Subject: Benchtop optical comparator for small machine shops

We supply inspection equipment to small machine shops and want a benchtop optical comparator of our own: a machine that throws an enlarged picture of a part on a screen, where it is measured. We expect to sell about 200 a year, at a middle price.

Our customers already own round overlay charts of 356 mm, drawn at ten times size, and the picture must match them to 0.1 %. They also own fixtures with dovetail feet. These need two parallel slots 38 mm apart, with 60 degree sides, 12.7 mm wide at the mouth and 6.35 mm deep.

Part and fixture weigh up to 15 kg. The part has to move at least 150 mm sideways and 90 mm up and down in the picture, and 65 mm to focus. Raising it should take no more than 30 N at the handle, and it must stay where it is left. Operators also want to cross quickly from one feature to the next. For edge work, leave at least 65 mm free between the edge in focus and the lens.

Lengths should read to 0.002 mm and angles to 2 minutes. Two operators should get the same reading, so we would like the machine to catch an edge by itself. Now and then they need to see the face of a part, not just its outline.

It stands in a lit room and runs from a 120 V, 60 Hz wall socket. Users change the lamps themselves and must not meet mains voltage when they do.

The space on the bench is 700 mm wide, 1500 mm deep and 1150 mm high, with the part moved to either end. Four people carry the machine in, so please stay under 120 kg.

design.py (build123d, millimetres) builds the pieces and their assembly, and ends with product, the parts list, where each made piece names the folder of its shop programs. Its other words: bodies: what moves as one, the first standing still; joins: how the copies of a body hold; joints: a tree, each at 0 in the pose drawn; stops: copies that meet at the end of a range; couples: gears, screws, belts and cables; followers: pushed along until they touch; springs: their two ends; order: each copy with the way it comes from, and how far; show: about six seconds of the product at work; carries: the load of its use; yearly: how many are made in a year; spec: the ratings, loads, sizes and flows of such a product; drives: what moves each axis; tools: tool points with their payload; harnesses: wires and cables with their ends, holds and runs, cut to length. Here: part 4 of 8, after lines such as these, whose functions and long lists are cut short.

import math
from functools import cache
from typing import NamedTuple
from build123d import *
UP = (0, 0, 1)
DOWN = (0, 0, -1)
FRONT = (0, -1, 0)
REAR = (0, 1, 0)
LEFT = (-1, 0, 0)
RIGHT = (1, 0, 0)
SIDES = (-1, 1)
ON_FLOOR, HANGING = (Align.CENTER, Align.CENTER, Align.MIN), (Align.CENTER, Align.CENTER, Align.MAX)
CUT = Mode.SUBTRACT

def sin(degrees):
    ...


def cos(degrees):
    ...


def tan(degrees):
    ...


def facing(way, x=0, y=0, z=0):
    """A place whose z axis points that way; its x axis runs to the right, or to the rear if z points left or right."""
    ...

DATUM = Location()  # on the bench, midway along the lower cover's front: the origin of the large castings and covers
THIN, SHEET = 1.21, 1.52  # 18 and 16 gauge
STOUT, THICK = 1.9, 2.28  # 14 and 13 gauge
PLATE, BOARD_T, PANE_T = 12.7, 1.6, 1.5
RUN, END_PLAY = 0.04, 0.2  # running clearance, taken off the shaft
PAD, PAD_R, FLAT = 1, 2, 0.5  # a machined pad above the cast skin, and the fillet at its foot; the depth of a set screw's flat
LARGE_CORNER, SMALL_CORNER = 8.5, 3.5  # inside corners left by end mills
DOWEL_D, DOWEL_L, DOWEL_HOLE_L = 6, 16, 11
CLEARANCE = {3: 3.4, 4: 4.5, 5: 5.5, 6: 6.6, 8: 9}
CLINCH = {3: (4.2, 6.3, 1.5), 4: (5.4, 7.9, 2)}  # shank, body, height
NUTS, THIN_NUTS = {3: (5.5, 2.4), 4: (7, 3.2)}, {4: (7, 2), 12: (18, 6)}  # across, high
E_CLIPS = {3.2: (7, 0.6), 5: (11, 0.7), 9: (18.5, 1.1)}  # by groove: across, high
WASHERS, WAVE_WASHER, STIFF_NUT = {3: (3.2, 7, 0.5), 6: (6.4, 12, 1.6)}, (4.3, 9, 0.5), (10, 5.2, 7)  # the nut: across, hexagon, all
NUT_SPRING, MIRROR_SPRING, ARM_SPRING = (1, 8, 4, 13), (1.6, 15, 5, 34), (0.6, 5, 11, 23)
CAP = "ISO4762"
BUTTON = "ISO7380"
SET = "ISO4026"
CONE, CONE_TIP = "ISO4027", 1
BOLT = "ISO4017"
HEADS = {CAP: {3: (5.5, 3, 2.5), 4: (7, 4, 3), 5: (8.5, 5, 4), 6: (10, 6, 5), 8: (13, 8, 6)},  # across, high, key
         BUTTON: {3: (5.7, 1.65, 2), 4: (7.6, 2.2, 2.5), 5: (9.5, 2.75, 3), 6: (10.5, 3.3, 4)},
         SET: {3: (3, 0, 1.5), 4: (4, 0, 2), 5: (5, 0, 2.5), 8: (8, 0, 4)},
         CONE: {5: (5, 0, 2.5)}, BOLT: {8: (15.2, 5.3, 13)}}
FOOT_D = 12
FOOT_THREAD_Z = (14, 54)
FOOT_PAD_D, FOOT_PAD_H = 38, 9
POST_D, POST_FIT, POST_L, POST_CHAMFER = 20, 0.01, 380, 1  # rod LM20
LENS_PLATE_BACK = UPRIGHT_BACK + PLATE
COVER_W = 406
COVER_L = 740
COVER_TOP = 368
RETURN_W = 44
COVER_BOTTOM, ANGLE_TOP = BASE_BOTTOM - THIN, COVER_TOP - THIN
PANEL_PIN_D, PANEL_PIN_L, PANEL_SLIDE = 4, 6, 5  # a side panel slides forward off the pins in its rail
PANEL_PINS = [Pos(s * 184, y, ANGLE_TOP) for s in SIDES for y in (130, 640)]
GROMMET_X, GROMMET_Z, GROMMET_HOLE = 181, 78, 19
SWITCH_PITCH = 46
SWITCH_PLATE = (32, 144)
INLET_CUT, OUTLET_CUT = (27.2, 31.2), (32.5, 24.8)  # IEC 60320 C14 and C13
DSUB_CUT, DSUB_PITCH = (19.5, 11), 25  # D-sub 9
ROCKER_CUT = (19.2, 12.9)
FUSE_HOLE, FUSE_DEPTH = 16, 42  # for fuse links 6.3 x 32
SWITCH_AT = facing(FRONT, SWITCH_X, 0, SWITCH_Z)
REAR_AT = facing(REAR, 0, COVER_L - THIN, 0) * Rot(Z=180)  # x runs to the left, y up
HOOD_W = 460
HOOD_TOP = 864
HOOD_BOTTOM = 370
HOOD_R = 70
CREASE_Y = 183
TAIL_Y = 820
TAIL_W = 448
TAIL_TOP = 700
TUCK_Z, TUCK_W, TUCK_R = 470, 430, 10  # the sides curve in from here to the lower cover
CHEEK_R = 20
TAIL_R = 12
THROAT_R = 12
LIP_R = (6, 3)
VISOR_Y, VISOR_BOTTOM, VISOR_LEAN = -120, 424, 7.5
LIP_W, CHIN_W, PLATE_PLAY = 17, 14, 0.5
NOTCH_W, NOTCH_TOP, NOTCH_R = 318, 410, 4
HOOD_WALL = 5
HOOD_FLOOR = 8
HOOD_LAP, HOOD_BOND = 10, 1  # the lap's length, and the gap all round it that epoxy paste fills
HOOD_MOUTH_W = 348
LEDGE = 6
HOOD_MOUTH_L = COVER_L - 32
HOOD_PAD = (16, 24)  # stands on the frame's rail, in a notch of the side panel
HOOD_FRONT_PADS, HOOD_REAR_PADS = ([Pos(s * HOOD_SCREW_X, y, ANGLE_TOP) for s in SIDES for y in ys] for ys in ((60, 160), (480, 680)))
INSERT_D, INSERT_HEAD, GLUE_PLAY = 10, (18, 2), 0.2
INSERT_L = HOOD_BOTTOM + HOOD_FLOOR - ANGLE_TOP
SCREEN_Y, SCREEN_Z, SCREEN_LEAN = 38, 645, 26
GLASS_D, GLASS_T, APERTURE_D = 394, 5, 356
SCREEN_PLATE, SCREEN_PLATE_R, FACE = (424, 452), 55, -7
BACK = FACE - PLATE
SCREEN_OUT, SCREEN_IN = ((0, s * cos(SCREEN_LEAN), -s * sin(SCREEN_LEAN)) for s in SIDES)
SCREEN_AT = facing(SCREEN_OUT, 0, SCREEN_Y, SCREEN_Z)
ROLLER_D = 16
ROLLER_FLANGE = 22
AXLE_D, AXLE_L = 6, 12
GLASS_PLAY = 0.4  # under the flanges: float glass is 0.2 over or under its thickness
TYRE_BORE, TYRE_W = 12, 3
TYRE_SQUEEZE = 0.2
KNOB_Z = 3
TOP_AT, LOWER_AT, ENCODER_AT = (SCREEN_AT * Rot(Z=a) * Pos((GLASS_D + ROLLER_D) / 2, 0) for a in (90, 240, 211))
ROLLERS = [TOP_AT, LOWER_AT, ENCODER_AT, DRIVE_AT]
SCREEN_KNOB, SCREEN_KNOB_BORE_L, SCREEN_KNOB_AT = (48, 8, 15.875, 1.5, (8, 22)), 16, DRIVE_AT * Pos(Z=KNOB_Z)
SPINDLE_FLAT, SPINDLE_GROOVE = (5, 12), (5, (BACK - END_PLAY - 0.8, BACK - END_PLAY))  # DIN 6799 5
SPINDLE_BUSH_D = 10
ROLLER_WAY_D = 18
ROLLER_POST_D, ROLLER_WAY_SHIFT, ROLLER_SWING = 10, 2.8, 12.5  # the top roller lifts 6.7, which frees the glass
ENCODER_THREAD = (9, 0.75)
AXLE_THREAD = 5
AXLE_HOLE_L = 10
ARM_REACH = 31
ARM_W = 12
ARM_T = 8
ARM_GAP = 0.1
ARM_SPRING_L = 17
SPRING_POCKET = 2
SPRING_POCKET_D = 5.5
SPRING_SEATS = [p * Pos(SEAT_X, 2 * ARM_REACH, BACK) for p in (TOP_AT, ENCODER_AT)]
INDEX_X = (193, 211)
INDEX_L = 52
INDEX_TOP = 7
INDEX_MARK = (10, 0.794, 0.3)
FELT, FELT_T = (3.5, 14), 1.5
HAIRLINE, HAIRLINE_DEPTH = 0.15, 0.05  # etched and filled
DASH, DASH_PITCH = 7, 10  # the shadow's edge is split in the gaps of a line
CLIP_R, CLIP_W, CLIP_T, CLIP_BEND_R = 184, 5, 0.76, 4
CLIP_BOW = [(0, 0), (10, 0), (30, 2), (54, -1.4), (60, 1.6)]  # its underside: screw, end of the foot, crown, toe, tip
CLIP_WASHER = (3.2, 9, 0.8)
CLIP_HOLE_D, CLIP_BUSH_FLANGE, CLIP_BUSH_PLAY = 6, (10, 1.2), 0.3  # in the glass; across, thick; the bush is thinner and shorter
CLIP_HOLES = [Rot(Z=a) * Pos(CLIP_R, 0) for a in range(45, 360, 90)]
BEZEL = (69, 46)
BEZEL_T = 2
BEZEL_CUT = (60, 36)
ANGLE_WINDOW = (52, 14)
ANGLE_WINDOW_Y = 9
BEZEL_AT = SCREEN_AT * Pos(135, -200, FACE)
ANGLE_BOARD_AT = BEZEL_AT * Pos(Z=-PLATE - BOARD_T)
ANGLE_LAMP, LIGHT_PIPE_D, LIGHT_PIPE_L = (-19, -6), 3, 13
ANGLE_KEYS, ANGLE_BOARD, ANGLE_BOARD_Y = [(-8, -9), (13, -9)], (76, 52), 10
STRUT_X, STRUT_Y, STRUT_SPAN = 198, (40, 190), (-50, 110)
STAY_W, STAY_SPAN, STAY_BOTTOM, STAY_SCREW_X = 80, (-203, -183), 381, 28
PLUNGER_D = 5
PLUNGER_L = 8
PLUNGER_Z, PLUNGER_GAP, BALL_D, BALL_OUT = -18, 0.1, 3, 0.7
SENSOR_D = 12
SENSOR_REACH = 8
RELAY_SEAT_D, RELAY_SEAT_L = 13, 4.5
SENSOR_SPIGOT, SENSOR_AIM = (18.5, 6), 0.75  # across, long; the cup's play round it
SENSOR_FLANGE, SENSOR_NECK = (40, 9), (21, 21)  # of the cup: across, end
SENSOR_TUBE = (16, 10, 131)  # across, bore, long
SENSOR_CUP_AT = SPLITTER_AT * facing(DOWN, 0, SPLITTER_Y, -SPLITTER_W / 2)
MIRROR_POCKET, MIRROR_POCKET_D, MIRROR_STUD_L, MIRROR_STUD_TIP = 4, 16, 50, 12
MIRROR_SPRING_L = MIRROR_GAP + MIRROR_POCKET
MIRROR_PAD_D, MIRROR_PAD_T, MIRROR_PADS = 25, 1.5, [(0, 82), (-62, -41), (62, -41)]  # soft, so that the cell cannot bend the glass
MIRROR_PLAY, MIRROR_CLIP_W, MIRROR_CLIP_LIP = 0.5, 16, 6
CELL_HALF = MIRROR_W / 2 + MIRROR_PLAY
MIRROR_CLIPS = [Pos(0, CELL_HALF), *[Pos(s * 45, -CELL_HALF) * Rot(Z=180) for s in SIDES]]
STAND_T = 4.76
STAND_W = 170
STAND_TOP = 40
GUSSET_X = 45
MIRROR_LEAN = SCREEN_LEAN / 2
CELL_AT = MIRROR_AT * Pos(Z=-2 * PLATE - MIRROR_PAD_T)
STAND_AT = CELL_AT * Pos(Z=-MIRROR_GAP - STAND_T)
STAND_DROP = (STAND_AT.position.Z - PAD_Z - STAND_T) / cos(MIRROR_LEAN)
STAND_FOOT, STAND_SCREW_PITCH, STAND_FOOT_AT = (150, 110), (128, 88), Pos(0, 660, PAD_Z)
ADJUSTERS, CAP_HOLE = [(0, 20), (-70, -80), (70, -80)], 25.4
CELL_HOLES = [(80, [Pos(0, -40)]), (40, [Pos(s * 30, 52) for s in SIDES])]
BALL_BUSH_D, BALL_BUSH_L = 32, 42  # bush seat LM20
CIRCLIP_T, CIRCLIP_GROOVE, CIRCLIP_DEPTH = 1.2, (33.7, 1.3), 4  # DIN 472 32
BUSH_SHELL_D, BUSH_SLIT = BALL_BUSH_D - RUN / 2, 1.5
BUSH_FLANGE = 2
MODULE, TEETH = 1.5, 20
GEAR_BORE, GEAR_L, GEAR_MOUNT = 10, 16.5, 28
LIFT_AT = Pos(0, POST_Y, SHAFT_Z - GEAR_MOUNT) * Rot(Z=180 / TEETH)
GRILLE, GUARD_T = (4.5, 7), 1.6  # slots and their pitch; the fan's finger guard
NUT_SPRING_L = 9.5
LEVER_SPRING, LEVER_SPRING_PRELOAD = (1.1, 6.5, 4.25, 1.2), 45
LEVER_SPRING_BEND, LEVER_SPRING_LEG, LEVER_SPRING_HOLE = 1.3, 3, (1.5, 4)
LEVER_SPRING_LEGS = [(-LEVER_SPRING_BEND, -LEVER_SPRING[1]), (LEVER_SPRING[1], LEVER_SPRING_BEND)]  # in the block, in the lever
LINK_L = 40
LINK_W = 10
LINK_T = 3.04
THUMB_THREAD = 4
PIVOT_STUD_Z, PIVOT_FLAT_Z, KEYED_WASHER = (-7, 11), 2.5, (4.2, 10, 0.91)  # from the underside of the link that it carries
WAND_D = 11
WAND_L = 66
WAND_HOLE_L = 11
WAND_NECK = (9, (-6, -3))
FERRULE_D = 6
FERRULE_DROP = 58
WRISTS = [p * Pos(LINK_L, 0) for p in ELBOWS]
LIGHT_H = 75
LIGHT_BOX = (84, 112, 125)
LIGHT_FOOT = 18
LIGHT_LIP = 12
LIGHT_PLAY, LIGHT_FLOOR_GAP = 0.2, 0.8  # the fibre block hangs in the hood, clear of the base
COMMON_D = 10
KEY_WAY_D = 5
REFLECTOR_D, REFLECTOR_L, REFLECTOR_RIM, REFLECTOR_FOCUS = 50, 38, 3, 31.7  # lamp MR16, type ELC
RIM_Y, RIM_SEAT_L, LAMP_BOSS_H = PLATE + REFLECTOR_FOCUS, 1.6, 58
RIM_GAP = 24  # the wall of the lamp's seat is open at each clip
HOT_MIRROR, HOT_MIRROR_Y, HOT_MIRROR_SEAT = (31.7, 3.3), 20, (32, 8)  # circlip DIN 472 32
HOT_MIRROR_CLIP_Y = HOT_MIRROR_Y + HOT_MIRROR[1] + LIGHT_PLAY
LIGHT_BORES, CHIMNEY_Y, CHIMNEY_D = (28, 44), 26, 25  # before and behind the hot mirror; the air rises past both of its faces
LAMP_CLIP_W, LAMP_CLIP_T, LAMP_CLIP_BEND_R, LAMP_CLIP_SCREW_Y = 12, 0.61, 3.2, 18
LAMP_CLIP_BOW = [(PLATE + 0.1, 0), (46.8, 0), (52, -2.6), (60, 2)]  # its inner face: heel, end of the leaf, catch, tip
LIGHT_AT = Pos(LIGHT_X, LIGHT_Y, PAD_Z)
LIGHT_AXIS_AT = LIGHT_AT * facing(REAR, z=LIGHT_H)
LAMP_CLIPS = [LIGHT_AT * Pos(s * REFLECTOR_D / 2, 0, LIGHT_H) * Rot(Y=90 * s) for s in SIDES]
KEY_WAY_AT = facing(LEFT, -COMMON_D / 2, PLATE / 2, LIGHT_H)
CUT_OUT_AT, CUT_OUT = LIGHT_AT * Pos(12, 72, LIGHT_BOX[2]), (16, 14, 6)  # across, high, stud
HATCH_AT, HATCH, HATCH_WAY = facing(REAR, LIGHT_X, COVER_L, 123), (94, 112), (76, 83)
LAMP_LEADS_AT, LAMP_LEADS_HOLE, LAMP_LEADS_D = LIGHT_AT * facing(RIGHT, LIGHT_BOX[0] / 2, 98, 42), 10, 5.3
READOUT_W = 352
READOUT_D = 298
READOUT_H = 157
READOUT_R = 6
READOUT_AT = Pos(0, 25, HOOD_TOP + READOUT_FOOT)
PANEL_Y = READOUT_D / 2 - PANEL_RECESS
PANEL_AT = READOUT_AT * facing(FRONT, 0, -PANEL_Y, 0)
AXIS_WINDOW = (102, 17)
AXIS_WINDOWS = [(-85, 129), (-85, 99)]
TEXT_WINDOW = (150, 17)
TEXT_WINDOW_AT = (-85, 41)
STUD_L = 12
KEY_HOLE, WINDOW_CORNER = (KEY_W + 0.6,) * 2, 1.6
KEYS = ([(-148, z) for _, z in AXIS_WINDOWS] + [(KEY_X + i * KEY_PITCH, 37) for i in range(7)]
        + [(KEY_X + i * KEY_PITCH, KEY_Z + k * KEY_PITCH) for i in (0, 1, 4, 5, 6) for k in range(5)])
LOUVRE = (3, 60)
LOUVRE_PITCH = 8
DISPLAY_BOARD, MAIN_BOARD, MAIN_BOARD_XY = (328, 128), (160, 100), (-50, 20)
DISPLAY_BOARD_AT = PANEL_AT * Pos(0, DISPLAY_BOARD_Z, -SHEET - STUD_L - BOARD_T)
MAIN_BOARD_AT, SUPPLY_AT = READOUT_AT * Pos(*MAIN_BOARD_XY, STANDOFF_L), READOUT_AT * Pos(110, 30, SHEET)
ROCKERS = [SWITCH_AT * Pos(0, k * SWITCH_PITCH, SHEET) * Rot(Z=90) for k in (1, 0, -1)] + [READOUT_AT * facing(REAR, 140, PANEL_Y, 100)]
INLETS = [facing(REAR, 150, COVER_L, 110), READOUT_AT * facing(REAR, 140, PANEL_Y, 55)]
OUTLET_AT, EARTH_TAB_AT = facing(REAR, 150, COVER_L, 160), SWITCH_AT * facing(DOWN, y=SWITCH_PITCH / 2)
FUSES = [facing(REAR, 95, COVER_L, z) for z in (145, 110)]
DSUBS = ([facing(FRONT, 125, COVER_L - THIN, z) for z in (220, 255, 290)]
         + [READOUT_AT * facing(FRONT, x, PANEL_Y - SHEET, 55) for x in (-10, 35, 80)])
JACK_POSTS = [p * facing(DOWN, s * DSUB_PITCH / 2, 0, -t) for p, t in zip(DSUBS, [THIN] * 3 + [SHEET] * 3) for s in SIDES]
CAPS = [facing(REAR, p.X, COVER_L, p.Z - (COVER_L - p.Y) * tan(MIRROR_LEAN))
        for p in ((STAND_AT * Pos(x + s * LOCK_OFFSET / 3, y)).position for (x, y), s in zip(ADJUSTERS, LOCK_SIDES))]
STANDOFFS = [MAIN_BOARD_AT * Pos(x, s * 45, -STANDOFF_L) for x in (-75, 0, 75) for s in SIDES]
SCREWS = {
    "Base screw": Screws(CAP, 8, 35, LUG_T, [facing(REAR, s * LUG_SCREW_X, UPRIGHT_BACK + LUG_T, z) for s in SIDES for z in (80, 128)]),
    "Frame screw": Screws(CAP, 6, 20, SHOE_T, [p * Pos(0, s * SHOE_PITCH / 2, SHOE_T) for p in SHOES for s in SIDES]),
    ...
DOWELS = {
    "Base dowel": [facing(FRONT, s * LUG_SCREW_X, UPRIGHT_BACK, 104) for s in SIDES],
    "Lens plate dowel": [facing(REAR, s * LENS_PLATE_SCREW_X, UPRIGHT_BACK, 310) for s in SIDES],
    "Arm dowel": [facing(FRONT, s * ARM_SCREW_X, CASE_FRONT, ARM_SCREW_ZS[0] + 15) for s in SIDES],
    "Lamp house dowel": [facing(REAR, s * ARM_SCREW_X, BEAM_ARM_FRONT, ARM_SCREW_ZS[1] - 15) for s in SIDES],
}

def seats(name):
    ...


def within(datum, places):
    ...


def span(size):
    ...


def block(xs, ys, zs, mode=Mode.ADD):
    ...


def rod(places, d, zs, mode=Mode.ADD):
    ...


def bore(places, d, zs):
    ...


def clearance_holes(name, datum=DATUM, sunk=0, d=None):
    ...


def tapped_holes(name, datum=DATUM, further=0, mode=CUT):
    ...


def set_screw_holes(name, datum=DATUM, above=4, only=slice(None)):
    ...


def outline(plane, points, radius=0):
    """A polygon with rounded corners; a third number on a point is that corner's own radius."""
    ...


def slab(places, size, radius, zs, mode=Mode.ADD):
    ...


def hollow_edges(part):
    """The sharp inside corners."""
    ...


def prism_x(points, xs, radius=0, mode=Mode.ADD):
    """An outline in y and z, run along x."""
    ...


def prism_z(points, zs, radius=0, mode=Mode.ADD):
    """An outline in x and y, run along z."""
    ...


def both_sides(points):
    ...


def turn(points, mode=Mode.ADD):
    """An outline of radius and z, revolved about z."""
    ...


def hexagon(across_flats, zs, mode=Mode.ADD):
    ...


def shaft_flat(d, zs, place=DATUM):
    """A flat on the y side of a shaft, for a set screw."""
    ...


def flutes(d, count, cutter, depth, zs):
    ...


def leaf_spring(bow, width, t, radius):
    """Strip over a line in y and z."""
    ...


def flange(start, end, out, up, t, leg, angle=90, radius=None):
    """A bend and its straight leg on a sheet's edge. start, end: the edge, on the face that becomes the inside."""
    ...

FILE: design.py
def make_sensor_cup():
    """Three screws shift it round the splitter block's spigot until the sensor switches as an edge meets the cross line; two more
    then clamp it"""
    (rim, flange_t), (neck, length) = ((d / 2, z) for d, z in (SENSOR_FLANGE, SENSOR_NECK))
    room, floor, clear, seat = SENSOR_SPIGOT[0] / 2 + SENSOR_AIM, SENSOR_SPIGOT[1] + 0.5, RELAY_SEAT_D / 2, SENSOR_TUBE[0] / 2 + RUN
    with BuildPart() as cup:
        turn([(room, 0), (rim, 0), (rim, flange_t), (neck, flange_t), (neck, length), (seat, length), (seat, flange_t), (clear, flange_t),
              (clear, floor), (room, floor)])
        clearance_holes("Sensor tube screw", SENSOR_CUP_AT, d=SCREWS["Sensor tube screw"].d + 2 * SENSOR_AIM)
        set_screw_holes("Sensor aiming screw", SENSOR_CUP_AT)
    return cup.part

def make_sensor_tube():
    """Its thread focuses the sensor"""
    outside, inside, length = SENSOR_TUBE
    with BuildPart() as tube:
        rod([DATUM], outside, (0, length))
        bore([DATUM], inside, (0, length))
        bore([DATUM], SENSOR_D, (length - 2 * SENSOR_REACH, length))
    return tube.part


def make_fibre_link():
    with BuildPart() as link:
        with BuildSketch():
            with Locations((LINK_L / 2, 0)):
                SlotCenterToCenter(LINK_L, LINK_W)
        extrude(amount=LINK_T)
        bore([DATUM, Pos(LINK_L, 0)], CLEARANCE[THUMB_THREAD], (0, LINK_T))
    return link.part


def make_pivot_stud():
    """M4, with a flat that keys the washer"""
    with BuildPart() as stud:
        rod([DATUM], THUMB_THREAD, PIVOT_STUD_Z)
        chamfer(stud.edges().sort_by(Axis.Z)[-1], 0.4)
        shaft_flat(THUMB_THREAD, (PIVOT_FLAT_Z, PIVOT_STUD_Z[1]))
    return stud.part


def make_keyed_washer():
    """Cannot turn on its stud, so a link that is swung leaves the thumb nut as it was set."""
    hole, outside, t = KEYED_WASHER
    with BuildPart() as washer:
        with BuildSketch():
            Circle(outside / 2)
            Circle(hole / 2, mode=CUT)
            with Locations((0, hole / 2)):
                Rectangle(hole, 2 * FLAT)
        extrude(amount=t)
    return washer.part


def make_fibre_post():
    with BuildPart() as post:
        Cylinder(WAND_D / 2, WAND_L, align=HANGING)
        chamfer(post.edges().filter_by(GeomType.CIRCLE), 0.5)
        bore([DATUM], 2 * WAND_D, WAND_NECK[1])
        rod([DATUM], *WAND_NECK)
        bore([DATUM], THUMB_THREAD, (-WAND_HOLE_L, 0))
        bore([facing(RIGHT, z=-FERRULE_DROP)], FERRULE_D, span(WAND_D))
        set_screw_holes("Ferrule set screw", WRISTS[0])
    return post.part


def make_mirror_cell():
    """Its three studs stand in the springs' pockets and pass through the stand; they end short of the glass"""
    studs = [Pos(*a) for a in ADJUSTERS]
    with BuildPart() as cell:
        prism_z(both_sides([(88, -CELL_HALF), (88, -64), (60, CELL_HALF)]), (0, PLATE), 10)
        for d, places in CELL_HOLES:
            bore(places, d, (0, PLATE))
        bore(studs, MIRROR_POCKET_D, (0, MIRROR_POCKET))
        bore(studs, 6, (0, PLATE))
        tapped_holes("Mirror clip screw", CELL_AT)
    return cell.part


def make_mirror_clip():
    """Stands clear of the glass, and catches it if the pads let go"""
    t, lip = SHEET, 2 * PLATE + MIRROR_PAD_T + MIRROR_PLAY
    with BuildPart() as clip:
        block(span(MIRROR_CLIP_W), (0, t), (0, lip - t))
        flange(*[(x, 0, lip - t) for x in span(MIRROR_CLIP_W)], UP, FRONT, t, MIRROR_CLIP_LIP)
        clearance_holes("Mirror clip screw", CELL_AT * MIRROR_CLIPS[0])
    return clip.part


def make_stand_plate():
    with BuildPart() as plate:
        prism_z(both_sides([(GUSSET_X + 10, -STAND_DROP), (STAND_W / 2, -95), (STAND_W / 2, -65), (15, STAND_TOP)]), (0, STAND_T))
        slab([Pos(0, -150)], (60, 170), 20, (0, STAND_T), CUT)
        bore([Pos(*a) for a in ADJUSTERS], CLEARANCE[6], (0, STAND_T))
        set_screw_holes("Mirror lock screw", STAND_AT)
    return plate.part


def make_stand_gusset():
    rise = 220
    with BuildPart() as gusset:
        prism_z([(0, 0), (66, 0), (rise * sin(MIRROR_LEAN) + 6, rise * cos(MIRROR_LEAN)),
                 (rise * sin(MIRROR_LEAN), rise * cos(MIRROR_LEAN))], (0, STAND_T))
    return gusset.part


def make_stand_foot():
    with BuildPart() as foot:
        slab([DATUM], STAND_FOOT, 3, (0, STAND_T))
        clearance_holes("Mirror stand screw", STAND_FOOT_AT)
    return foot.part


def make_illuminator_hood():
    """With the fibre block, the base and a seal on the rear panel it shuts the surface lamp's light and air off from the optics. Air
    comes up through the base and leaves by the hatch"""
    t, (width, length, height) = SHEET, LIGHT_BOX
    with BuildPart() as hood:
        block(span(width - 4 * t), (0, length), (height - t, height))
        for s, leg in zip(SIDES, (height - 4 * t, LIGHT_LIP)):
            flange(*[(s * (width / 2 - 2 * t), y, height - t) for y in (0, length)], (s, 0, 0), DOWN, t, leg)
        flange(*[(-width / 2, y, 2 * t) for y in (0, length)], DOWN, LEFT, t, LIGHT_FOOT - 2 * t)
        bore([KEY_WAY_AT], KEY_WAY_D, (0, width))
        bore(within(LIGHT_AT, [CUT_OUT_AT]), CLINCH[4][0], (-t, 0))
        clearance_holes("Illuminator screw", LIGHT_AT)
        clearance_holes("Fibre block screw", LIGHT_AT)
    return hood.part


def make_illuminator_side():
    """Butt welded to the hood's lip, since the whole channel is too deep for the brake"""
    t, (width, length, height) = SHEET, LIGHT_BOX
    with BuildPart() as side:
        block((width / 2 - t, width / 2), (0, length), (2 * t, height - 2 * t - LIGHT_LIP))
        flange(*[(width / 2, y, 2 * t) for y in (0, length)], DOWN, RIGHT, t, LIGHT_FOOT - 2 * t)
        bore(within(LIGHT_AT, [LAMP_LEADS_AT]), LAMP_LEADS_HOLE, (-t, 0))
        clearance_holes("Illuminator screw", LIGHT_AT)
    return side.part


def make_fibre_block():
    """Closes the hood's front. It seats the lamp's rim, the hot mirror and, in the reflector's focus, the light guide"""
    axis, face = within(LIGHT_AT, [LIGHT_AXIS_AT]), RIM_Y + RIM_SEAT_L
    with BuildPart() as holder:
        block(span(LIGHT_BOX[0] - 2 * (SHEET + LIGHT_PLAY)), (0, PLATE), (LIGHT_FLOOR_GAP, LIGHT_BOX[2] - SHEET))
        fillet(holder.edges().filter_by(Axis.Y).group_by(Axis.Z)[-1], 2)
        slab(axis, (REFLECTOR_D, LAMP_BOSS_H), 3, (PLATE, face))
        bore(axis, COMMON_D, (0, PLATE))
        bore(axis, LIGHT_BORES[0], (PLATE, face))
        bore(axis, HOT_MIRROR_SEAT[0], (HOT_MIRROR_Y, face))
        bore(axis, CIRCLIP_GROOVE[0], (HOT_MIRROR_CLIP_Y, HOT_MIRROR_CLIP_Y + CIRCLIP_GROOVE[1]))
        bore(axis, LIGHT_BORES[1], (HOT_MIRROR_Y + HOT_MIRROR_SEAT[1], face))
        bore(axis, REFLECTOR_D + 2 * LIGHT_PLAY, (RIM_Y, face))
        block(span(LIGHT_BOX[0]), (RIM_Y, face), [LIGHT_H + z for z in span(RIM_GAP)], CUT)
        bore([Pos(0, CHIMNEY_Y, LIGHT_H)], CHIMNEY_D, span(LAMP_BOSS_H))
        bore([KEY_WAY_AT], KEY_WAY_D, (11, LIGHT_BOX[0]))
        set_screw_holes("Common ferrule set screw", LIGHT_AT)
        for name in ("Fibre block screw", "Lamp clip screw"):
            tapped_holes(name, LIGHT_AT)
    return holder.part


def make_lamp_clip():
    """Snaps behind the reflector's rim and presses it on its seat. It is drawn free, so it lies 0.3 in the rim"""
    with BuildPart() as clip:
        add(leaf_spring(LAMP_CLIP_BOW, LAMP_CLIP_W, LAMP_CLIP_T, LAMP_CLIP_BEND_R))
        clearance_holes("Lamp clip screw", LAMP_CLIPS[0])
    return clip.part


# ---------------------------------------------------------------- lower cover
def side_panel(s):
    """Its top flange lies on the rail between the housing's pads and hooks behind two pins, so it comes off by itself."""
    t, inward, slot = THIN, (-s, 0, 0), PANEL_PIN_D + 0.6
    x, ys, zs = s * (COVER_W / 2 - t), (2 * t, COVER_L - 3 * t), (COVER_BOTTOM + 2 * t, COVER_TOP - 2 * t)
    with BuildPart() as panel:
        block((x, s * COVER_W / 2), ys, zs)
        for y, out, width in ((ys[0], FRONT, RETURN_W), (ys[1], REAR, 20)):
            flange((x, y, zs[0]), (x, y, zs[1]), out, inward, t, width - 2 * t)
        for z, out, width in ((zs[0], DOWN, RETURN_W), (zs[1], UP, 28)):
            flange((x, ys[0] + t, z), (x, ys[1] - t, z), out, inward, t, width - 2 * t)
        block((x - 2 * s * t, s * (COVER_W / 2 - RETURN_W)), (0, t), (COVER_BOTTOM, COVER_TOP))
        bore([facing(REAR, s * GROMMET_X, 0, GROMMET_Z)], GROMMET_HOLE, (0, t))
        slab([p * Pos(-s * HOOD_PAD[0] / 2, PANEL_SLIDE / 2) for p in HOOD_FRONT_PADS + HOOD_REAR_PADS],
             (2 * HOOD_PAD[0] + 2, HOOD_PAD[1] + PANEL_SLIDE + 3), 2, (0, t), CUT)
        slab([p * Pos(0, PANEL_SLIDE / 2) for p in PANEL_PINS], (slot, slot + PANEL_SLIDE), 2, (0, t), CUT)
        slab([p * Pos(-s * slot, PANEL_SLIDE) for p in PANEL_PINS], (3 * slot, slot), 2, (0, t), CUT)
        clearance_holes("Side panel screw")
        clearance_holes("Rear panel screw", d=CLINCH[4][0])
        if s > 0:
            slab([SWITCH_AT], (17, 2 * SWITCH_PITCH + 24), 2, (-t, 0), CUT)
            clearance_holes("Switch plate screw", d=CLINCH[3][0])
    return panel.part


def make_left_panel():
    return side_panel(-1)


def make_right_panel():
    return side_panel(1)


def make_rear_panel():
    """Carries the sockets and the lamp hatch"""
    through = span(4 * THIN)
    with BuildPart() as panel:
        slab([Pos(0, (COVER_BOTTOM + COVER_TOP) / 2)], (COVER_W - 2, COVER_TOP - COVER_BOTTOM), 2, (0, THIN))
        slab(within(REAR_AT, [HATCH_AT]), HATCH_WAY, 3, through, CUT)
        for places, size in ((INLETS[:1], INLET_CUT), ([OUTLET_AT], OUTLET_CUT), (DSUBS[:3], DSUB_CUT)):
            slab(within(REAR_AT, places), size, 1, through, CUT)
        bore(within(REAR_AT, CAPS), CAP_HOLE, through)
        bore(within(REAR_AT, FUSES), FUSE_HOLE, through)
        clearance_holes("Rear panel screw", REAR_AT)
        bore(within(REAR_AT, JACK_POSTS[:6]), CLEARANCE[3], through)
        clearance_holes("Hatch screw", REAR_AT, d=CLINCH[4][0])
    return panel.part


def make_lamp_hatch():
    """Lets the surface lamp's air out; behind it the lamp pulls straight out of its clips"""
    width, pitch = GRILLE
    with BuildPart() as hatch:
        slab([DATUM], HATCH, 4, (0, SHEET))
        slab(GridLocations(pitch, 0, 11, 1).locations, (width, HATCH_WAY[1] - 5), width / 2 - 0.1, (0, SHEET), CUT)
        clearance_holes("Hatch screw", HATCH_AT)
    return hatch.part


def make_switch_plate():
    with BuildPart() as plate:
        slab([DATUM], SWITCH_PLATE, 1.5, (0, SHEET))
        slab(within(SWITCH_AT, ROCKERS[:3]), ROCKER_CUT, 0.2, (-SHEET, 0), CUT)
        clearance_holes("Switch plate screw", SWITCH_AT)
    return plate.part


# ---------------------------------------------------------------- upper housing and screen
def hood_section(y, inset=0):
    """The housing across the beam: round shoulders, upright sides, tucked in below. Behind the crease it tapers."""
    share = max(y - CREASE_Y, 0) / (TAIL_Y - CREASE_Y)
    half, top = (HOOD_W + share * (TAIL_W - HOOD_W)) / 2 - inset, HOOD_TOP + share * (TAIL_TOP - HOOD_TOP) - inset
    foot = TUCK_W / 2 - inset
    with BuildSketch(Plane.XZ.offset(-y)) as section:
        with BuildLine():
            FilletPolyline((-half, TUCK_Z), (-half, top), (half, top), (half, TUCK_Z), radius=HOOD_R - inset)
            for s in SIDES:
                TangentArc((s * half, TUCK_Z), (s * foot, HOOD_BOTTOM), tangent=(0, -1))
            Line((-foot, HOOD_BOTTOM), (foot, HOOD_BOTTOM))
        make_face()
    return section.sketch


@cache
def hood_body(inset):
    """The housing as one solid; with an inset, the room in it."""
    with BuildPart() as body:
        loft([hood_section(CREASE_Y, inset), hood_section(TAIL_Y - inset, inset)], ruled=True)
        extrude(hood_section(CREASE_Y, inset), CREASE_Y - inset, dir=FRONT)
        for end, radius in ((0, CHEEK_R), (-1, TAIL_R)):
            fillet([e for e in body.faces().sort_by(Axis.Y)[end].edges() if e.center().Z > HOOD_BOTTOM + 1], radius - inset)
        if inset:
            split(bisect_by=Plane.XY.offset(HOOD_BOTTOM + HOOD_FLOOR), keep=Keep.TOP)
        else:
            fillet(body.faces().sort_by(Axis.Z)[0].edges(), TUCK_R)
        slab([facing(FRONT, z=(HOOD_TOP + VISOR_BOTTOM) / 2)], (HOOD_W - 2 * inset, HOOD_TOP - VISOR_BOTTOM - 2 * inset), HOOD_R - inset,
             (-CHEEK_R, 1 - VISOR_Y))
        split(bisect_by=Plane(facing((0, -cos(VISOR_LEAN), -sin(VISOR_LEAN)), 0, VISOR_Y, HOOD_TOP)), keep=Keep.BOTTOM)
    return body.part


@cache
def upper_housing():
    """Matt black behind the screen plate, which lies on a ledge and stands in a pocket behind the chin."""
    low, high, screen = VISOR_BOTTOM + CHIN_W, HOOD_TOP - LIP_W, Plane(SCREEN_AT)
    with BuildPart() as mouth:
        slab([facing(FRONT, z=(low + high) / 2)], (HOOD_W - 2 * LIP_W, high - low), HOOD_R - LIP_W, (-CREASE_Y, 1 - VISOR_Y))
        split(bisect_by=screen.offset(BACK), keep=Keep.TOP)
    with BuildPart() as draw:  # the core forms the pocket from behind
        slab([facing(FRONT, z=low - PLATE * sin(SCREEN_LEAN) + SCREEN_PLATE_R)], (HOOD_W - 2 * LIP_W, 2 * SCREEN_PLATE_R), HOOD_R - LIP_W,
             (-CREASE_Y, 1 - VISOR_Y))
        split(bisect_by=screen.offset(BACK), keep=Keep.BOTTOM)
    with BuildPart() as room:
        add(hood_body(HOOD_WALL))
        split(bisect_by=screen.offset(BACK - HOOD_WALL), keep=Keep.BOTTOM)
    with BuildPart() as housing:
        add(hood_body(0))
        fillet(hollow_edges(housing.part), THROAT_R)
        fillet(housing.faces().sort_by(Axis.Y)[0].edges(), LIP_R[0])
        add(mouth.part, mode=CUT)
        rim, = [f for f in housing.faces().filter_by(GeomType.PLANE) if f.inner_wires()]
        fillet(rim.inner_wires()[0].edges(), LIP_R[1])
        add([room.part, draw.part], mode=CUT)
        slab([SCREEN_AT], [v + 2 * PLATE_PLAY for v in SCREEN_PLATE], SCREEN_PLATE_R + PLATE_PLAY, (BACK, FACE), CUT)
        slab([SCREEN_AT], [v - 2 * LEDGE for v in SCREEN_PLATE], SCREEN_PLATE_R - LEDGE, (BACK - HOOD_WALL, BACK), CUT)
        slab([facing(REAR, z=HOOD_BOTTOM)], (NOTCH_W, 2 * (NOTCH_TOP - HOOD_BOTTOM)), NOTCH_R, (0, CHEEK_R), CUT)
        slab([Pos(0, COVER_L / 2, HOOD_BOTTOM)], (HOOD_MOUTH_W, HOOD_MOUTH_L), 10, (0, HOOD_FLOOR), CUT)
        slab(HOOD_FRONT_PADS + HOOD_REAR_PADS, HOOD_PAD, 4, (0, HOOD_BOTTOM - ANGLE_TOP))
        bore(HOOD_FRONT_PADS + HOOD_REAR_PADS, INSERT_D + GLUE_PLAY, (0, INSERT_L))
    return housing.part


def housing_shell(mode, gap=0):
    xs = span(2 * HOOD_W)
    with BuildPart() as behind:
        add(hood_body((HOOD_WALL - HOOD_BOND) / 2 + gap))
        block(xs, (CREASE_Y - HOOD_LAP, CREASE_Y), (HOOD_BOTTOM + HOOD_FLOOR + gap, HOOD_TOP), Mode.INTERSECT)
        block(xs, (CREASE_Y, 2 * TAIL_Y), (0, 2 * HOOD_TOP))
    with BuildPart() as shell:
        add(upper_housing())
        add(behind.part, mode=mode)
    return shell.part


def make_screen_hood():
    return housing_shell(CUT)


def make_mirror_housing():
    return housing_shell(Mode.INTERSECT, HOOD_BOND)


def make_housing_sleeve():
    """Takes a screw's load from the strut's foot to the rail, past the resin"""
    with BuildPart() as sleeve:
        Cylinder(INSERT_D / 2, INSERT_L, align=ON_FLOOR)
        Hole(CLEARANCE[5] / 2)
    return sleeve.part


def make_housing_insert():
    """Bonded in from above: its screw draws its end onto the rail, and its head holds the housing's floor down"""
    with BuildPart() as insert:
        rod([DATUM], INSERT_D, (0, INSERT_L))
        rod([DATUM], INSERT_HEAD[0], (INSERT_L, INSERT_L + INSERT_HEAD[1]))
        Hole(SCREWS["Housing rear screw"].d / 2)
    return insert.part


def make_screen_plate():
    top, lower, encoder, drive, bezel = within(SCREEN_AT, [*ROLLERS, BEZEL_AT])
    through = (BACK, FACE)
    with BuildPart() as plate:
        slab([DATUM], SCREEN_PLATE, SCREEN_PLATE_R, through)
        bore([DATUM], APERTURE_D, through)
        bore([top * Pos(ROLLER_WAY_SHIFT, 0), encoder], ROLLER_WAY_D, through)
        bore([drive], SPINDLE_BUSH_D, through)
        bore([lower, encoder * Pos(0, ARM_REACH)], AXLE_THREAD, through)
        bore([top * Pos(0, ARM_REACH)], AXLE_THREAD, (BACK, BACK + AXLE_HOLE_L))
        slab([bezel], BEZEL_CUT, SMALL_CORNER, (-PLATE, 0), CUT)
        clearance_holes("Index screw", SCREEN_AT, sunk=4)
        for name in ("Strut screw", "Stay head screw", "Spring seat screw"):
            tapped_holes(name, SCREEN_AT)
    return plate.part


def strut(s):
    """Ties the screen plate to the frame"""
    t, inward = THICK, (-s, 0, 0)
    x, z = s * (STRUT_X - t), HOOD_BOTTOM + HOOD_FLOOR + 2 * t
    low, high = ((SCREEN_AT * Pos(x, v, BACK - 2 * t)).position for v in STRUT_SPAN)
    corner = high - Vector(SCREEN_OUT) * 25
    with BuildPart() as piece:
        prism_x([(STRUT_Y[0], z), (STRUT_Y[1], z), (STRUT_Y[1], z + 25), (corner.Y, corner.Z), (high.Y, high.Z), (low.Y, low.Z)],
                (x, s * STRUT_X))
        prism_x([(70, z + 35), (155, z + 35), (112, low.Z + 30), (70, low.Z - 20)], (x, s * STRUT_X), 12, CUT)
        flange((x, STRUT_Y[0], z), (x, STRUT_Y[1], z), DOWN, inward, t, 19)
        flange(low, high, SCREEN_OUT, inward, t, 14)
        clearance_holes("Housing front screw")
        clearance_holes("Strut screw")
    return piece.part


def make_left_strut():
    return strut(-1)


def make_right_strut():
    return strut(1)


def make_screen_stay():
    """Holds the screen plate sideways, from the lens plate; the slots in its foot take up the frame's height"""
    t, angle, (low, high) = THICK, 90 - SCREEN_LEAN, STAY_SPAN
    head = SCREEN_AT * Pos(0, low, BACK - 2 * t)
    length = (LENS_PLATE_BACK - head.position.Y) / cos(SCREEN_LEAN) - t * tan(angle / 2)
    knee = head.position.Z - length * sin(SCREEN_LEAN) - t * cos(SCREEN_LEAN)
    with BuildPart() as stay:
        with Locations(head):
            block(span(STAY_W), (0, t), (-length, 0))
        slope = Vector(0, sin(SCREEN_LEAN), cos(SCREEN_LEAN))
        flange(*[(head * Pos(x, t)).position for x in span(STAY_W)], SCREEN_OUT, slope, t, high - low - 2 * t)
        flange(*[(head * Pos(x, 0, -length)).position for x in span(STAY_W)], SCREEN_IN, -slope, t, knee - STAY_BOTTOM, angle)
        slab(seats("Stay foot screw"), (CLEARANCE[5], 9), 2.7, (-t, 0), CUT)
        clearance_holes("Stay head screw")
    return stay.part


def make_screen():
    """Ground glass with a small cross at its centre, from which broken hairlines run out: the cross line and two lines at 30 degrees."""
    dashes = [(r, 0) for r in range(DASH_PITCH, APERTURE_D // 2, DASH_PITCH)]
    with BuildPart() as glass:
        Cylinder(GLASS_D / 2, GLASS_T, align=ON_FLOOR)
        bore(CLIP_HOLES, CLIP_HOLE_D, (0, GLASS_T))
        with BuildSketch(Plane.XY.offset(GLASS_T)):
            for angle in (0, 90):
                Rectangle(DASH, HAIRLINE, rotation=angle)
            for angle, places in ((0, dashes), (90, dashes), (30, dashes[1:]), (-30, dashes[1:])):
                with PolarLocations(0, 2, angle), Locations(*places):
                    Rectangle(DASH, HAIRLINE)
        extrude(amount=-HAIRLINE_DEPTH, mode=CUT)
    return glass.part


def make_chart_clip():
    """Leaf spring, screwed on by its eye. It is drawn free, so its toe lies 0.4 in the glass that it presses on."""
    with BuildPart() as clip:
        add(leaf_spring(CLIP_BOW, CLIP_W, CLIP_T, CLIP_BEND_R))
        rod([DATUM], CLIP_WASHER[1], (0, CLIP_T))
        bore([DATUM], CLEARANCE[3], (0, CLIP_T))
    return clip.part


def make_clip_bush():
    """Comes through the glass from behind and takes a chart clip's screw, so that no metal bears on the hole"""
    across, t = CLIP_BUSH_FLANGE
    with BuildPart() as bush:
        rod([DATUM], CLIP_HOLE_D - CLIP_BUSH_PLAY, (CLIP_BUSH_PLAY, GLASS_T))
        rod([DATUM], across, (GLASS_T, GLASS_T + t))
        bore([DATUM], SCREWS["Chart clip screw"].d, (0, GLASS_T + t))
    return bush.part


def make_screen_roller():
    r, rim, top = ROLLER_D / 2, ROLLER_FLANGE / 2, FACE + AXLE_L - 2 * END_PLAY
    with BuildPart() as roller:
        turn([(AXLE_D / 2, -GLASS_T), (r, -GLASS_T), (r, GLASS_PLAY), (rim, GLASS_PLAY), (rim, top - 1.5), (rim - 1.5, top),
              (AXLE_D / 2, top)])
    return roller.part


def make_encoder_wheel(spare=0):
    """Its hardened and ground tread rolls on the glass's rim. spare: stock on tread and bore before grinding."""
    r, hole, rim = ROLLER_D / 2 + spare, AXLE_D / 2 - spare, ROLLER_FLANGE / 2
    with BuildPart() as wheel:
        turn([(hole, -GLASS_T), (r, -GLASS_T), (r, GLASS_PLAY), (rim, GLASS_PLAY), (rim, 5.5), (rim - 1, 6.5), (hole, 6.5)])
        set_screw_holes("Encoder wheel set screw", ENCODER_AT)
    return wheel.part


def make_drive_spindle():
    """The glass squeezes the tyre until it lies on the steel land beside it, which keeps it centred."""
    r, root, (low, high) = (AXLE_D - RUN) / 2, SPINDLE_GROOVE[0] / 2, SPINDLE_GROOVE[1]
    tail, nose = BACK - 3, KNOB_Z + SCREEN_KNOB_BORE_L - 2
    seat, land, rim = TYRE_BORE / 2 + TYRE_SQUEEZE, ROLLER_D / 2 - TYRE_SQUEEZE, ROLLER_FLANGE / 2
    with BuildPart() as spindle:
        turn([(0, tail), (r - 0.5, tail), (r, tail + 0.5), (r, low), (root, low), (root, high), (r, high), (r, -GLASS_T),
              (seat, -GLASS_T), (seat, TYRE_W - GLASS_T), (land, TYRE_W - GLASS_T), (land, GLASS_PLAY), (rim, GLASS_PLAY), (rim, KNOB_Z),
              (r, KNOB_Z), (r, nose - 0.5), (r - 0.5, nose), (0, nose)])
        shaft_flat(AXLE_D, SPINDLE_FLAT)
    return spindle.part


def make_screen_knob():
    r, hub, (low, high) = SCREEN_KNOB[0] / 2, ROLLER_FLANGE / 2, SCREEN_KNOB[-1]
    with BuildPart() as knob:
        turn([(0, 0), (hub, 0), (hub, low), (r - 2, low), (r, low + 2), (r, high - 3), (r - 3, high), (hub + 3, high), (hub + 2, high - 1),
              (0, high - 1)])
        flutes(*SCREEN_KNOB)
        bore([DATUM], AXLE_D, (0, SCREEN_KNOB_BORE_L))
        set_screw_holes("Screen knob set screw", SCREEN_KNOB_AT)
    return knob.part


def rocker_arm():
    """Bar that pivots at its middle behind the screen plate; a spring on its tail presses its head toward the glass"""
    with BuildPart() as arm:
        slab([Pos(0, ARM_REACH + 3)], (ARM_W, 2 * ARM_REACH + 6), 3, (-ARM_T, -ARM_GAP))
        rod([DATUM], ROLLER_D, (-ARM_T, -ARM_GAP))
        fillet(hollow_edges(arm.part), LARGE_CORNER)
        bore([Pos(0, ARM_REACH)], AXLE_D, (-ARM_T, 0))
        bore([facing(RIGHT, -ARM_W / 2, 2 * ARM_REACH, -ARM_T / 2)], SPRING_POCKET_D, (0, SPRING_POCKET))
    return arm.part


def make_roller_arm():
    with BuildPart() as arm:
        add(rocker_arm())
        rod([DATUM], ROLLER_POST_D, (-1, PLATE))
        bore([DATUM], AXLE_THREAD, (PLATE - AXLE_HOLE_L, PLATE))
    return arm.part


def make_encoder_arm():
    with BuildPart() as arm:
        add(rocker_arm())
        bore([DATUM], ENCODER_THREAD[0], (-ARM_T, 0))
    return arm.part


def make_spring_seat():
    with BuildPart() as seat:
        slab([Pos(-2, 0)], (8, 28), 1, (-ARM_T, 0))
        bore([facing(RIGHT, z=-ARM_T / 2)], SPRING_POCKET_D, (0, SPRING_POCKET))
        clearance_holes("Spring seat screw", SPRING_SEATS[0])
    return seat.part


def make_index_block():
    """The screen's zero mark; a felt pad under its lip drags on the glass and keeps the setting."""
    (inner, outer), (mark_l, mark_w, mark_h) = INDEX_X, INDEX_MARK
    with BuildPart() as index:
        prism_z([(inner, -9), (outer - 9, -INDEX_L / 2), (outer, -INDEX_L / 2), (outer, INDEX_L / 2), (outer - 9, INDEX_L / 2), (inner, 9)],
                (FACE, INDEX_TOP), 3)
        block((inner, GLASS_D / 2 + 1), span(INDEX_L), (FACE, FELT_T), CUT)
        block((inner, inner + mark_l), span(mark_w), (INDEX_TOP - mark_h, INDEX_TOP), CUT)
        tapped_holes("Index screw", SCREEN_AT)
    return index.part


def make_angle_bezel():
    with BuildPart() as bezel:
        slab([DATUM], BEZEL, 2, (0, BEZEL_T))
        slab([DATUM], (BEZEL_CUT[0] - 0.4, BEZEL_CUT[1] - 0.4), SMALL_CORNER, (-PLATE, 0))
        slab([Pos(0, 7)], (56, 19), 2.5, (-PLATE, 0), CUT)
        slab([Pos(0, -6)], (43, 21), 2.5, (-PLATE, 0), CUT)
        slab([Pos(0, ANGLE_WINDOW_Y)], ANGLE_WINDOW, WINDOW_CORNER, (0, BEZEL_T), CUT)
        slab([Pos(*p) for p in ANGLE_KEYS], KEY_HOLE, WINDOW_CORNER, (0, BEZEL_T), CUT)
        bore([Pos(*ANGLE_LAMP)], LIGHT_PIPE_D, (0, BEZEL_T))
        tapped_holes("Angle board screw", BEZEL_AT)
    return bezel.part


def pane(size, t):
    """Red filter, glued into its opening."""
    with BuildPart() as window:
        slab([DATUM], (size[0] - 0.1, size[1] - 0.1), WINDOW_CORNER, (0, t))
    return window.part


def make_angle_window():
    return pane(ANGLE_WINDOW, BEZEL_T)


def bare_board(size, screws, datum, y=0):
    with BuildPart() as board:
        slab([Pos(0, y)], size, 2, (0, BOARD_T))
        clearance_holes(screws, datum, d=3.2)
    return board.part


def make_angle_board():
    return bare_board(ANGLE_BOARD, "Angle board screw", ANGLE_BOARD_AT, ANGLE_BOARD_Y)

# ---------------------------------------------------------------- readout
def make_readout_chassis():
    t = SHEET
    x, y, top = READOUT_W / 2 - 3 * t, PANEL_Y - 2 * t, READOUT_H - t - 0.5
    panel, = within(READOUT_AT, [PANEL_AT])
    with BuildPart() as chassis:
        block((-x, x), (-y, y), (0, t))
        for s in SIDES:
            flange((-x, s * y, t), (x, s * y, t), (0, s, 0), UP, t, top - 2 * t)
            flange((s * x, 2 - y, t), (s * x, y - 2, t), (s, 0, 0), UP, t, 15)
            for k in SIDES:
                flange(*[(s * x, k * (PANEL_Y - t), z) for z in (20, top - READOUT_R)], (s, 0, 0), (0, -k, 0), t, 17)
        fillet(chassis.edges().filter_by(Axis.Y).group_by(Axis.Z)[-1], READOUT_R / 2)
        for places, size in ((AXIS_WINDOWS, AXIS_WINDOW), ([TEXT_WINDOW_AT], TEXT_WINDOW), (KEYS, KEY_HOLE)):
            slab([panel * Pos(*p) for p in places], size, WINDOW_CORNER, (-t, 0), CUT)
        for places, size, radius in ((INLETS[1:], INLET_CUT, 1), (DSUBS[3:], DSUB_CUT, 1), (ROCKERS[3:], ROCKER_CUT, 0.2)):
            slab(within(READOUT_AT, places), size, radius, span(2 * t), CUT)
        # air and the beeper's sound
        slab([wall * Pos(k * LOUVRE_PITCH, 0) for wall in (Pos(*MAIN_BOARD_XY), facing(REAR, -90, PANEL_Y, 100)) for k in range(-6, 7)],
             LOUVRE, 1.4, span(4 * t), CUT)
        bore(within(READOUT_AT, STANDOFFS), CLINCH[3][0], (0, t))
        clearance_holes("Readout cover screw", READOUT_AT, d=CLINCH[3][0])
        bore(within(READOUT_AT, JACK_POSTS[6:]), CLEARANCE[3], (-t, 0))
        for name in ("Supply screw", "Readout earth screw"):
            clearance_holes(name, READOUT_AT)
    return chassis.part


def make_readout_cover():
    t, radius = SHEET, READOUT_R
    x = READOUT_W / 2 - t - radius
    with BuildPart() as cover:
        block((-x, x), span(READOUT_D), (READOUT_H - t, READOUT_H))
        for s in SIDES:
            flange(*[(s * x, y, READOUT_H - t) for y in span(READOUT_D)], (s, 0, 0), DOWN, t, READOUT_H - t - radius, radius=radius)
        clearance_holes("Readout cover screw", READOUT_AT)
    return cover.part


def make_axis_window():
    return pane(AXIS_WINDOW, PANE_T)


def make_text_window():
    return pane(TEXT_WINDOW, PANE_T)


def make_display_board():
    return bare_board(DISPLAY_BOARD, "Display board screw", DISPLAY_BOARD_AT)


def make_main_board():
    return bare_board(MAIN_BOARD, "Main board screw", MAIN_BOARD_AT)


# ---------------------------------------------------------------- springs
def fitted_spring(size, length):
    wire, outside, *_ = size
    return make_ring(outside - 2 * wire, outside, length)


def make_half_nut_spring():
    return fitted_spring(NUT_SPRING, NUT_SPRING_L)


def make_mirror_spring():
    return fitted_spring(MIRROR_SPRING, MIRROR_SPRING_L)


def make_arm_spring():
    return fitted_spring(ARM_SPRING, ARM_SPRING_L)


def make_lever_spring():
    """Torsion spring round the cam, from the floor of its room: one leg stands in the release block, the other in the lever"""
    (wire, r, coils, pitch), bend = LEVER_SPRING, LEVER_SPRING_BEND
    with BuildPart() as spring:
        with BuildLine() as path:
            coil = Helix(pitch, coils * pitch, r, (0, 0, bend), mode=Mode.PRIVATE).rotate(Axis.Z, -90)
            add(coil)
            for end, (s, leg) in enumerate(zip(SIDES, LEVER_SPRING_LEGS)):
                root = Vector(*leg, (coil @ end).Z + s * bend)
                TangentArc(coil @ end, root, tangent=(coil % end) * s)
                tail = Line(root, root + (0, 0, s * LEVER_SPRING_LEG))
        with BuildSketch(Plane(tail @ 1)):
            Circle(wire / 2)
        sweep(path=path.wire(), is_frenet=False)
    return spring.part


# ---------------------------------------------------------------- bought parts
@cache
def make_screw(standard, d, length):
    across, high, key = HEADS[standard][d]
    r, tip, head = d / 2, (d - CONE_TIP) / 2 if standard == CONE else min(0.12 * d, 0.6), across / 2
    tops = {CAP: [(head, 0), (head, 0.9 * high), (head - 0.1 * high, high)], SET: [], CONE: [],
            BUTTON: [(head, 0), (head, 0.15 * high), (0.91 * head, 0.4 * high), (0.7 * head, 0.76 * high), (0.62 * key, high)],
            BOLT: [(head, 0), (head, 0.85 * high), (0.48 * key, high)]}
    with BuildPart() as screw:
        turn([(0, -length), (r - tip, -length), (r, tip - length), (r, 0), *tops[standard], (0, high)])
        if standard == BOLT:
            hexagon(key, (-length, high), Mode.INTERSECT)
        else:
            hexagon(key, (0.45 * high if high else -0.48 * d, high), CUT)
    return screw.part


def screws(name):
    s = SCREWS[name]
    return [p * make_screw(s.standard, s.d, s.length) for p in s.seats]


@cache
def make_ring(inside, outside, height, flange_d=0, flange_t=BUSH_FLANGE):
    """Washer, bush, bearing ring, pin or fitted coil spring, standing on z = 0; a flange lies below."""
    with BuildPart() as ring:
        rod([DATUM], outside, (0, height))
        if flange_d:
            rod([DATUM], flange_d, (-flange_t, 0))
        if inside:
            bore([DATUM], inside, span(2 * (abs(height) + flange_t)))
    return ring.part


def make_wave_washer(inside, outside, height, t=0.3):
    with BuildPart() as washer:
        with BuildSketch(Plane.XZ):
            with BuildLine():
                low, high = [Spline([(k * (outside + 1) / 4, k % 2 * (height - t) + z) for k in range(-2, 3)], tangents=[RIGHT, RIGHT])
                             for z in (0, t)]
                for end in (0, 1):
                    Line(low @ end, high @ end)
            make_face()
        extrude(amount=outside, both=True)
        Cylinder(outside / 2, 4 * height, mode=Mode.INTERSECT)
        Hole(inside / 2)
    return washer.part


def make_panel_stud():
    """Tapped stud to ISO 13918, type IT, with its welding flange on top."""
    with BuildPart() as stud:
        turn([(1.5, 0), (3, 0), (3, STUD_L - 0.8), (3.75, STUD_L - 0.8), (3.75, STUD_L), (0, STUD_L), (0, STUD_L - 2), (1.5, STUD_L - 2)])
    return stud.part


def make_earth_tab():
    """Tab 6.3 x 0.8 to DIN 46244, on a welding foot."""
    with BuildPart() as tab:
        Cylinder(4, 0.8, align=ON_FLOOR)
        Box(6.3, 0.8, 9.5, align=ON_FLOOR)
        chamfer(tab.edges().filter_by(Axis.Y).group_by(Axis.Z)[-1], 1)
    return tab.part


def dowels(name):
    return [p * Pos(Z=-DOWEL_L / 2) * make_ring(0, DOWEL_D, DOWEL_L) for p in DOWELS[name]]


def make_ball_bush():
    """Slit along its x side, and closed onto the post."""
    with BuildPart() as bush:
        Cylinder(BUSH_SHELL_D / 2, BALL_BUSH_L)
        Hole((POST_D - POST_FIT) / 2)
        block((0, BALL_BUSH_D), span(BUSH_SLIT), span(BALL_BUSH_L), CUT)
    return bush.part


def make_circlip():
    with BuildPart() as clip:
        add(make_ring(BALL_BUSH_D - 4.5, CIRCLIP_GROOVE[0], CIRCLIP_T))
        eyes = [Pos(12.8, s * 5) for s in SIDES]
        rod(eyes, 5.4, (0, CIRCLIP_T))
        bore(eyes, 2.5, (0, CIRCLIP_T))
        block((0, BALL_BUSH_D), span(5), (0, CIRCLIP_T), CUT)
    return clip.part


def make_clinch_nut(d):
    shank, body, height = CLINCH[d]
    return make_ring(d, body, height, shank, 0.9)


@cache
def make_nut(d, thin=False):
    across_flats, height = (THIN_NUTS if thin else NUTS)[d]
    with BuildPart() as nut:
        hexagon(across_flats, (0, height))
        bore([DATUM], d, (0, height))
    return nut.part


def make_stiff_nut():
    across_flats, hexagon_h, height = STIFF_NUT
    with BuildPart() as nut:
        hexagon(across_flats, (0, hexagon_h))
        turn([(0, hexagon_h), (0.47 * across_flats, hexagon_h), (0.4 * across_flats, height), (0, height)])
        bore([DATUM], 6, (0, height))
    return nut.part


def make_ball_plunger():
    with BuildPart() as plunger:
        add(make_screw(SET, PLUNGER_D, PLUNGER_L))
        with Locations((0, 0, BALL_D / 2 - PLUNGER_L - BALL_OUT)):
            Sphere(BALL_D / 2)
    return plunger.part


def make_e_clip(groove):
    outside, t = E_CLIPS[groove]
    with BuildPart() as clip:
        add(make_ring(groove, outside, t))
        block((0, outside), span(0.8 * groove), (0, t), CUT)
    return clip.part


def make_levelling_foot():
    pad, r, (low, top) = FOOT_PAD_D / 2, FOOT_D / 2, FOOT_THREAD_Z
    with BuildPart() as foot:
        turn([(0, 0), (pad, 0), (pad, 4), (10, FOOT_PAD_H), (r, FOOT_PAD_H), (r, top - 1), (r - 1, top), (0, top)])
        hexagon(14, (FOOT_PAD_H, low))
    return foot.part


def make_mitre_gear():
    """Straight bevel gear for shafts at right angles; the hub's back lies on z = 0, the apex at GEAR_MOUNT."""
    pitch_r = MODULE * TEETH / 2
    cone, apex, heel = pitch_r / sin(45), Vector(0, 0, GEAR_MOUNT), Vector(pitch_r, 0, GEAR_MOUNT - pitch_r)
    root_r, root_drop = pitch_r - 1.25 * MODULE * sin(45), pitch_r + 1.25 * MODULE * sin(45)
    flank = []
    for height in (-1.6, -0.8, -0.4, 0, 0.5, 1):  # involute on the back cone, with 0.15 of backlash
        r = cone + height * MODULE
        pressure = math.acos(min(cone * cos(20) / r, 1))
        half = (math.pi * MODULE - 0.15) / (4 * cone) + tan(20) - math.radians(20) - math.tan(pressure) + pressure
        flank.append((r * math.sin(half), r * math.cos(half) - cone))
    with BuildPart() as tooth:
        loft([outline(Plane(apex + (heel - apex) * k, x_dir=FRONT, z_dir=apex - heel), both_sides([(u * k, v * k) for u, v in flank]))
              for k in (1, 0.73)], ruled=True)
    with BuildPart() as gear:
        toe = (GEAR_MOUNT - GEAR_L) / root_drop
        turn([(GEAR_BORE / 2, 0), (12, 0), (12, 10), (1.02 * root_r, 10), (1.02 * root_r, GEAR_MOUNT - 1.02 * root_drop),
              (toe * root_r, GEAR_L), (GEAR_BORE / 2, GEAR_L)])
        with PolarLocations(0, TEETH):
            add(tooth.part)
        set_screw_holes("Gear set screw", LIFT_AT, only=slice(1))
    return gear.part
